Computer rooms stand on raised floors: square panels on pedestals, with cables and cold air in the void below. Our floor needs a stringer beam, the bar that links neighbouring pedestal heads, keeps them at their spacing and supports the panel edges between them. Installers fit thousands by hand. Technicians later lift panels and must be able to take out any one stringer without disturbing the others.

Pedestals stand on a 600 x 600 mm grid and may be a millimetre off pitch. Their flat heads are 90 mm square, and four stringers meet on each. An M8 screw comes up through the head on each stringer's centreline into a loose plate nut, 30 mm square, supplied with the floor. Nothing may be drilled on site. Panels meet above the stringer's centreline. The stringer must carry static charge to the earthed pedestals, and no edge may cut hands or cables. The void is dry and indoors.

The maker is a medium-sized metal-goods firm. It cuts, presses, folds, roll forms, welds, machines and paints, and it buys sheet, strip, tube, extrusions, castings and fasteners. Common grades come from stockists, others at mill lead times.

| Item | Target or limit |
|---|---|
| Volume | 200,000 a year |
| Rated load, shared by two panel edges | 2 kN at any point |
| Sag, rated load at midspan | 1 mm at most |
| No permanent set | 1.5 times rated load anywhere; twice at midspan |
| Bearing on each pedestal head | 20 mm at least |
| Flat seat for each panel edge | 12 mm at least |
| Depth taken from the void | 50 mm at most |
| Mass | 1.5 kg at most |
| Life | 20 years without rust shedding into the air |
| Cost ex works | 2 US dollars at most |

# The design

**What the floor does to the bar**

The bar is a short beam resting on two heads. There are two load cases.

- Load at midspan bends the bar. I take it as simply supported over its whole length, which is longer than the real gap between the heads.
- Load over one head hardly bends the bar, but it crushes the section locally against the head.

**Getting four bars onto one head**

1. **Length 558 mm, ends cut square.** Each end stops 21 mm short of the pedestal's axis: 600 - 2 x 21 = 558 mm. The head reaches 45 mm from its axis, so each end bears on 45 - 21 = 24 mm. Mitred ends could reach further in, but they need an angled cut, and 24 mm is already enough.

2. **Width 40 mm.** With ends at 21 mm from the axis, bars at right angles touch at their corners once they are 42 mm wide. At 40 mm there is 1 mm to spare in each direction. The lower limit comes from the nut: it needs 30 mm of flat inside, which with 2 mm walls and 2 mm inside radii means 38 mm outside. A width of 40 mm sits between the two limits.

**Holding a loose nut without drilling**

3. **A square channel, open below through a central slot, with two lips turned inward.** The nut slides in at an open end and lies on the lips. The screw comes up through the slot, and tightening squeezes the lips between nut and head. The inside is 36 mm wide and the nut's diagonal is 42 mm, so the walls stop it turning. The screw can sit anywhere along the slot, which takes up pitch errors. Only the clamps' friction then keeps the heads at their spacing; the force that makes them slip must be worked out from the screws' torque, and tested, before release.

   - *Closed tube.* It would be about a tenth stiffer, but it needs holes at fixed places and something to hold each nut inside.
   - *Plain inverted U.* It gives the nut nothing to clamp. It also lacks a tension flange: at 40 x 40 x 2 mm its lower edges would see about 186 MPa at rated load, so 372 MPa at twice that, which is above the 350 MPa yield of the strip.

4. **Slot 9.5 mm.** ISO 273 gives 9 mm (medium) to 10 mm (coarse) for M8. A cut end of a formed section can spring in. If that takes 1 mm and tolerance takes 0.3 mm, 8.2 mm is left and the screw still passes. The slot can spare 1.2 mm for it at most, and strong strip springs more, so the cut ends are to be tested. Each lip is (40 - 9.5) / 2 = 15.25 mm wide from the outer face.

**Enough depth, no more steel than needed**

5. **Height 40 mm.** The section has 275 mm² of steel and a second moment of area of about 62,000 mm⁴. Its neutral axis is 21.3 mm above the underside.

   - Moment at midspan: 2000 x 558 / 4 = 279,000 N·mm.
   - Stress in the lips: 279,000 x 21.3 / 62,000 = 96 MPa.
   - Sag: 2000 x 558³ / (48 x 210,000 x 62,000) = 0.56 mm. With local flexing of the section I estimate up to 0.7 mm, still to be tested.

   At 30 mm high the same sum gives 1.1 mm, over the limit. At the full 50 mm the bar takes about 15% more steel and more of the void, for stiffness nobody asked for.

6. **Wall 2 mm throughout.** The load over one head settles this. Each wall stands beside its lip's flat, not above it, so the load bends the lower corner. I estimate 173 MPa there at rated load, or 260 MPa at 1.5 times, still to be tested. That stress follows lever over wall squared. With a 1.5 mm wall and its radii in proportion, the ratio rises from 3/4 to 2.25/2.25, a third more: about 345 MPa at 1.5 times the load, and about 405 MPa where a bar off centre has only 20.5 mm of bearing, against the strip's 350. A 3 mm wall would weigh 1.7 kg, over the mass limit.

7. **Plain flat top.** Between the 4 mm outer radii the web is 32 mm flat, so each panel edge gets 16 mm.

**Steel that arrives already protected**

8. **Galvanised steel strip, S350GD, with 275 g/m² of zinc.** The price decides against aluminium. An extrusion 50 mm deep with 3 mm walls could meet the sag at about 0.7 kg, but at around three dollars a kilogram the metal alone uses up the two dollars. Steel strip costs roughly a dollar a kilogram.

   The zinc goes on before forming, because plating would not reach well inside a nearly closed section. Bare zinc also gives metal contact with the head, which paint would block. Zinc protects the thin cut edges beside it.

9. **Guaranteed yield of 350 MPa.** The load over one head settles this too. At 1.5 times the rated load the estimate is 260 MPa with the full 24 mm of bearing. A bar 3 mm off centre, with the pitch 1 mm wide as well, has 20.5 mm left, and the stress is 260 x 24 / 20.5 = 304 MPa. DX51D is a common stock grade, but it guarantees no minimum yield, and even coils certified to 280 MPa would fall 24 MPa short. S350GD guarantees 350 MPa, at mill lead times and with more springback.

**Closing a section no punch can leave**

10. **Roll forming.** The volume is 200,000 x 0.558 = about 112,000 m of section a year, which pays for a set of rolls. A press brake could hardly close this shape, since the punch would be trapped behind a 9.5 mm slot. Roll forming asks for one thickness everywhere and a symmetric section, so that the bar runs straight. The inside radius is 2 mm, one wall thickness, to keep the zinc from crazing, which the bends have yet to prove.

**Making**

1. Slit the coil to about 136 mm, worked out on the neutral line of the bends. Any excess would narrow the slot.
2. Flatten the slit burr with edge rolls, since these edges become the sides of the slot.
3. Form with the web down: first the lips, partly; then the walls; then close with side rolls, bending slightly past square against springback.
4. Straighten, then cut to 558 mm with a flying die of the section's shape.
5. Brush both ends on the line, gauge and bundle.

**Bought parts**

The product contains none. Screws, plate nuts, pedestals and panels come with the floor.

**Assembly on site**

1. Set the pedestals on the grid and lock their heads to height.
2. Slide a plate nut into each end of the stringer.
3. Lay the stringer on two heads, slot down, and centre it.
4. Fit both screws from below, check the grid for square, and tighten.
5. Bond the grid to earth and lay the panels.

To remove one bar, lift the two panels over it, undo its two screws and lift it straight up.

**Check against the brief**

| Target | Verdict |
|---|---|
| 200,000 a year | Met by the choice of process |
| Sag 1 mm | Met: 0.56 mm calculated, up to 0.7 mm estimated |
| No set at twice load, midspan | Met in bending: 192 MPa in the lips against 350. Local peak to be tested: estimated at 222 |
| No set at 1.5 times load, anywhere | Met by estimate: 260 MPa over a head with the full 24 mm of bearing, or 260 x 24 / 20.5 = 304 MPa with the bar 3 mm off centre and the pitch 1 mm wide, against 350. The estimate, the zinc in the bends and whether an M8 screw still passes the slot at the cut ends are still to be tested |
| Bearing 20 mm | Met if the bar is centred to 3 mm: 24 mm, or 23.5 mm with the pitch 1 mm wide |
| Panel seat 12 mm | Met: 16 mm, or about 14 mm with the bar shifted by the screw's play in the slot and a pedestal 1 mm out of place |
| Depth 50 mm | Met: 40 mm |
| Mass 1.5 kg | Met: 275 x 558 x 0.00785 = 1,205 g, or 1.2 kg |
| 20 years | Coated faces met: about 2 of 19 microns lost at 0.1 a year. Cut ends, slot edges and bends to be tested |
| Earth path, safe edges | To be tested on clamped joints and brushed bars |
| Removal, no drilling | Met: two screws, straight lift, continuous slot |
| Cost 2 dollars | Not shown: at a dollar a kilogram the strip takes about 1.2 dollars; served by precoated strip, one piece and one forming line, but S350GD from the mill may cost more than stock DX51D. Its price and the forming must be costed before release |

**Weak spots**

- An open section is weak in twist. The sums assume both panels share the load near the walls. One panel loaded alone presses off centre, and that needs its own test.
- Twice the rated load over a head would probably yield the lower bends: the estimate is 346 MPa with full bearing, hardly under the strip's 350, and 405 MPa with 20.5 mm.
- The 1 mm between corners must absorb end flare, length tolerance, bars laid off centre, the screws' play in the slots and misplaced pedestals, so length is held within 0.3 mm. This one stays open: a pitch 1 mm short takes 0.5 mm, the length 0.15 mm and the screw's play 0.75 mm, 1.4 mm in all, so corners can meet where this happens in both directions. Before release the bar must be made narrower, and its sums redone; 38 mm, the nut's limit, would leave 2 mm.
- The strength rests on the coil certificate, so each coil must be checked.

design.py (build123d, millimetres) builds the pieces and their assembly, and ends with product, the parts list, where each made piece names the folder of its shop programs. Its other words: bodies: what moves as one, the first standing still; order: each copy with the way it comes from, and how far; part_of: the larger machine; carries: the load of its use; yearly: how many are made in a year; spec: the ratings, loads, sizes and flows of such a product; tools: tool points with their payload.

FILE: design.py
from build123d import *


LENGTH = 558.0  # ends 21 short of each pedestal's axis
WIDTH = 40.0  # the web carries the edges of two 600 x 600 panels
HEIGHT = 40.0
WALL = 2.0
BEND_R = 2.0  # inside, all four bends
SLOT = 9.5  # passes M8 (ISO 273: 9 to 10) if a cut end springs in by 1.2 at most, still to be tested

RATED_LOAD = 2000
SEAT = 24.0  # each end lies so far on a pedestal head of the maker's own sizes
# Between the heads the rated load gives 96 MPa in the lips and 0.7 of sag; twice that load leaves no set
MIN_YIELD = 350  # MPa, guaranteed by S350GD; 1.5 times the load over a head may reach 304


def make_stringer():
    """Lipped channel along y, standing on its lips."""
    with BuildPart() as stringer:
        with BuildSketch(Plane.XZ):
            # Web, walls and lips: one thickness all round
            with Locations((0, HEIGHT / 2)):
                RectangleRounded(WIDTH, HEIGHT, BEND_R + WALL)
                RectangleRounded(WIDTH - 2 * WALL, HEIGHT - 2 * WALL, BEND_R, mode=Mode.SUBTRACT)
            # Slot between the lips
            with Locations((0, WALL / 2)):
                Rectangle(SLOT, WALL, mode=Mode.SUBTRACT)
        extrude(amount=LENGTH / 2, both=True)
    return stringer.part


if __name__ == "__main__":
    assembly = Compound(children=[
        Location((0, 0, 0)) * make_stringer(),  # Stringer-1
    ])

product = {
    "name": "Raised floor stringer",
    "yearly": 200000,
    "part_of": "raised access floor",
    "pieces": {"Stringer": {"folder": "stringer", "material": "galvanised steel S350GD", "finish": "zinc steel"}},
    "bodies": {"stringer": ["Stringer-1"]},
    "order": [{"put": ["Stringer-1"]}],
    "carries": [{"on": ["Stringer-1"], "newtons": RATED_LOAD}],
    "spec": {
        "size": [WIDTH, LENGTH, HEIGHT],
        "grams": 1200,
        # A castor at midspan, or over a pedestal head
        "loads": [
            {"on": "Stringer-1", "newtons": RATED_LOAD, "way": [0, 0, -1], "at": [0, y, HEIGHT]}
            for y in (0, (LENGTH - SEAT) / 2)
        ],
        # Lifts out once the panels are off and the pedestals' two clamp screws are undone
        "swap": {"pull": [0, 0, 1], "grip": "Stringer-1", "tools": True},
    },
}
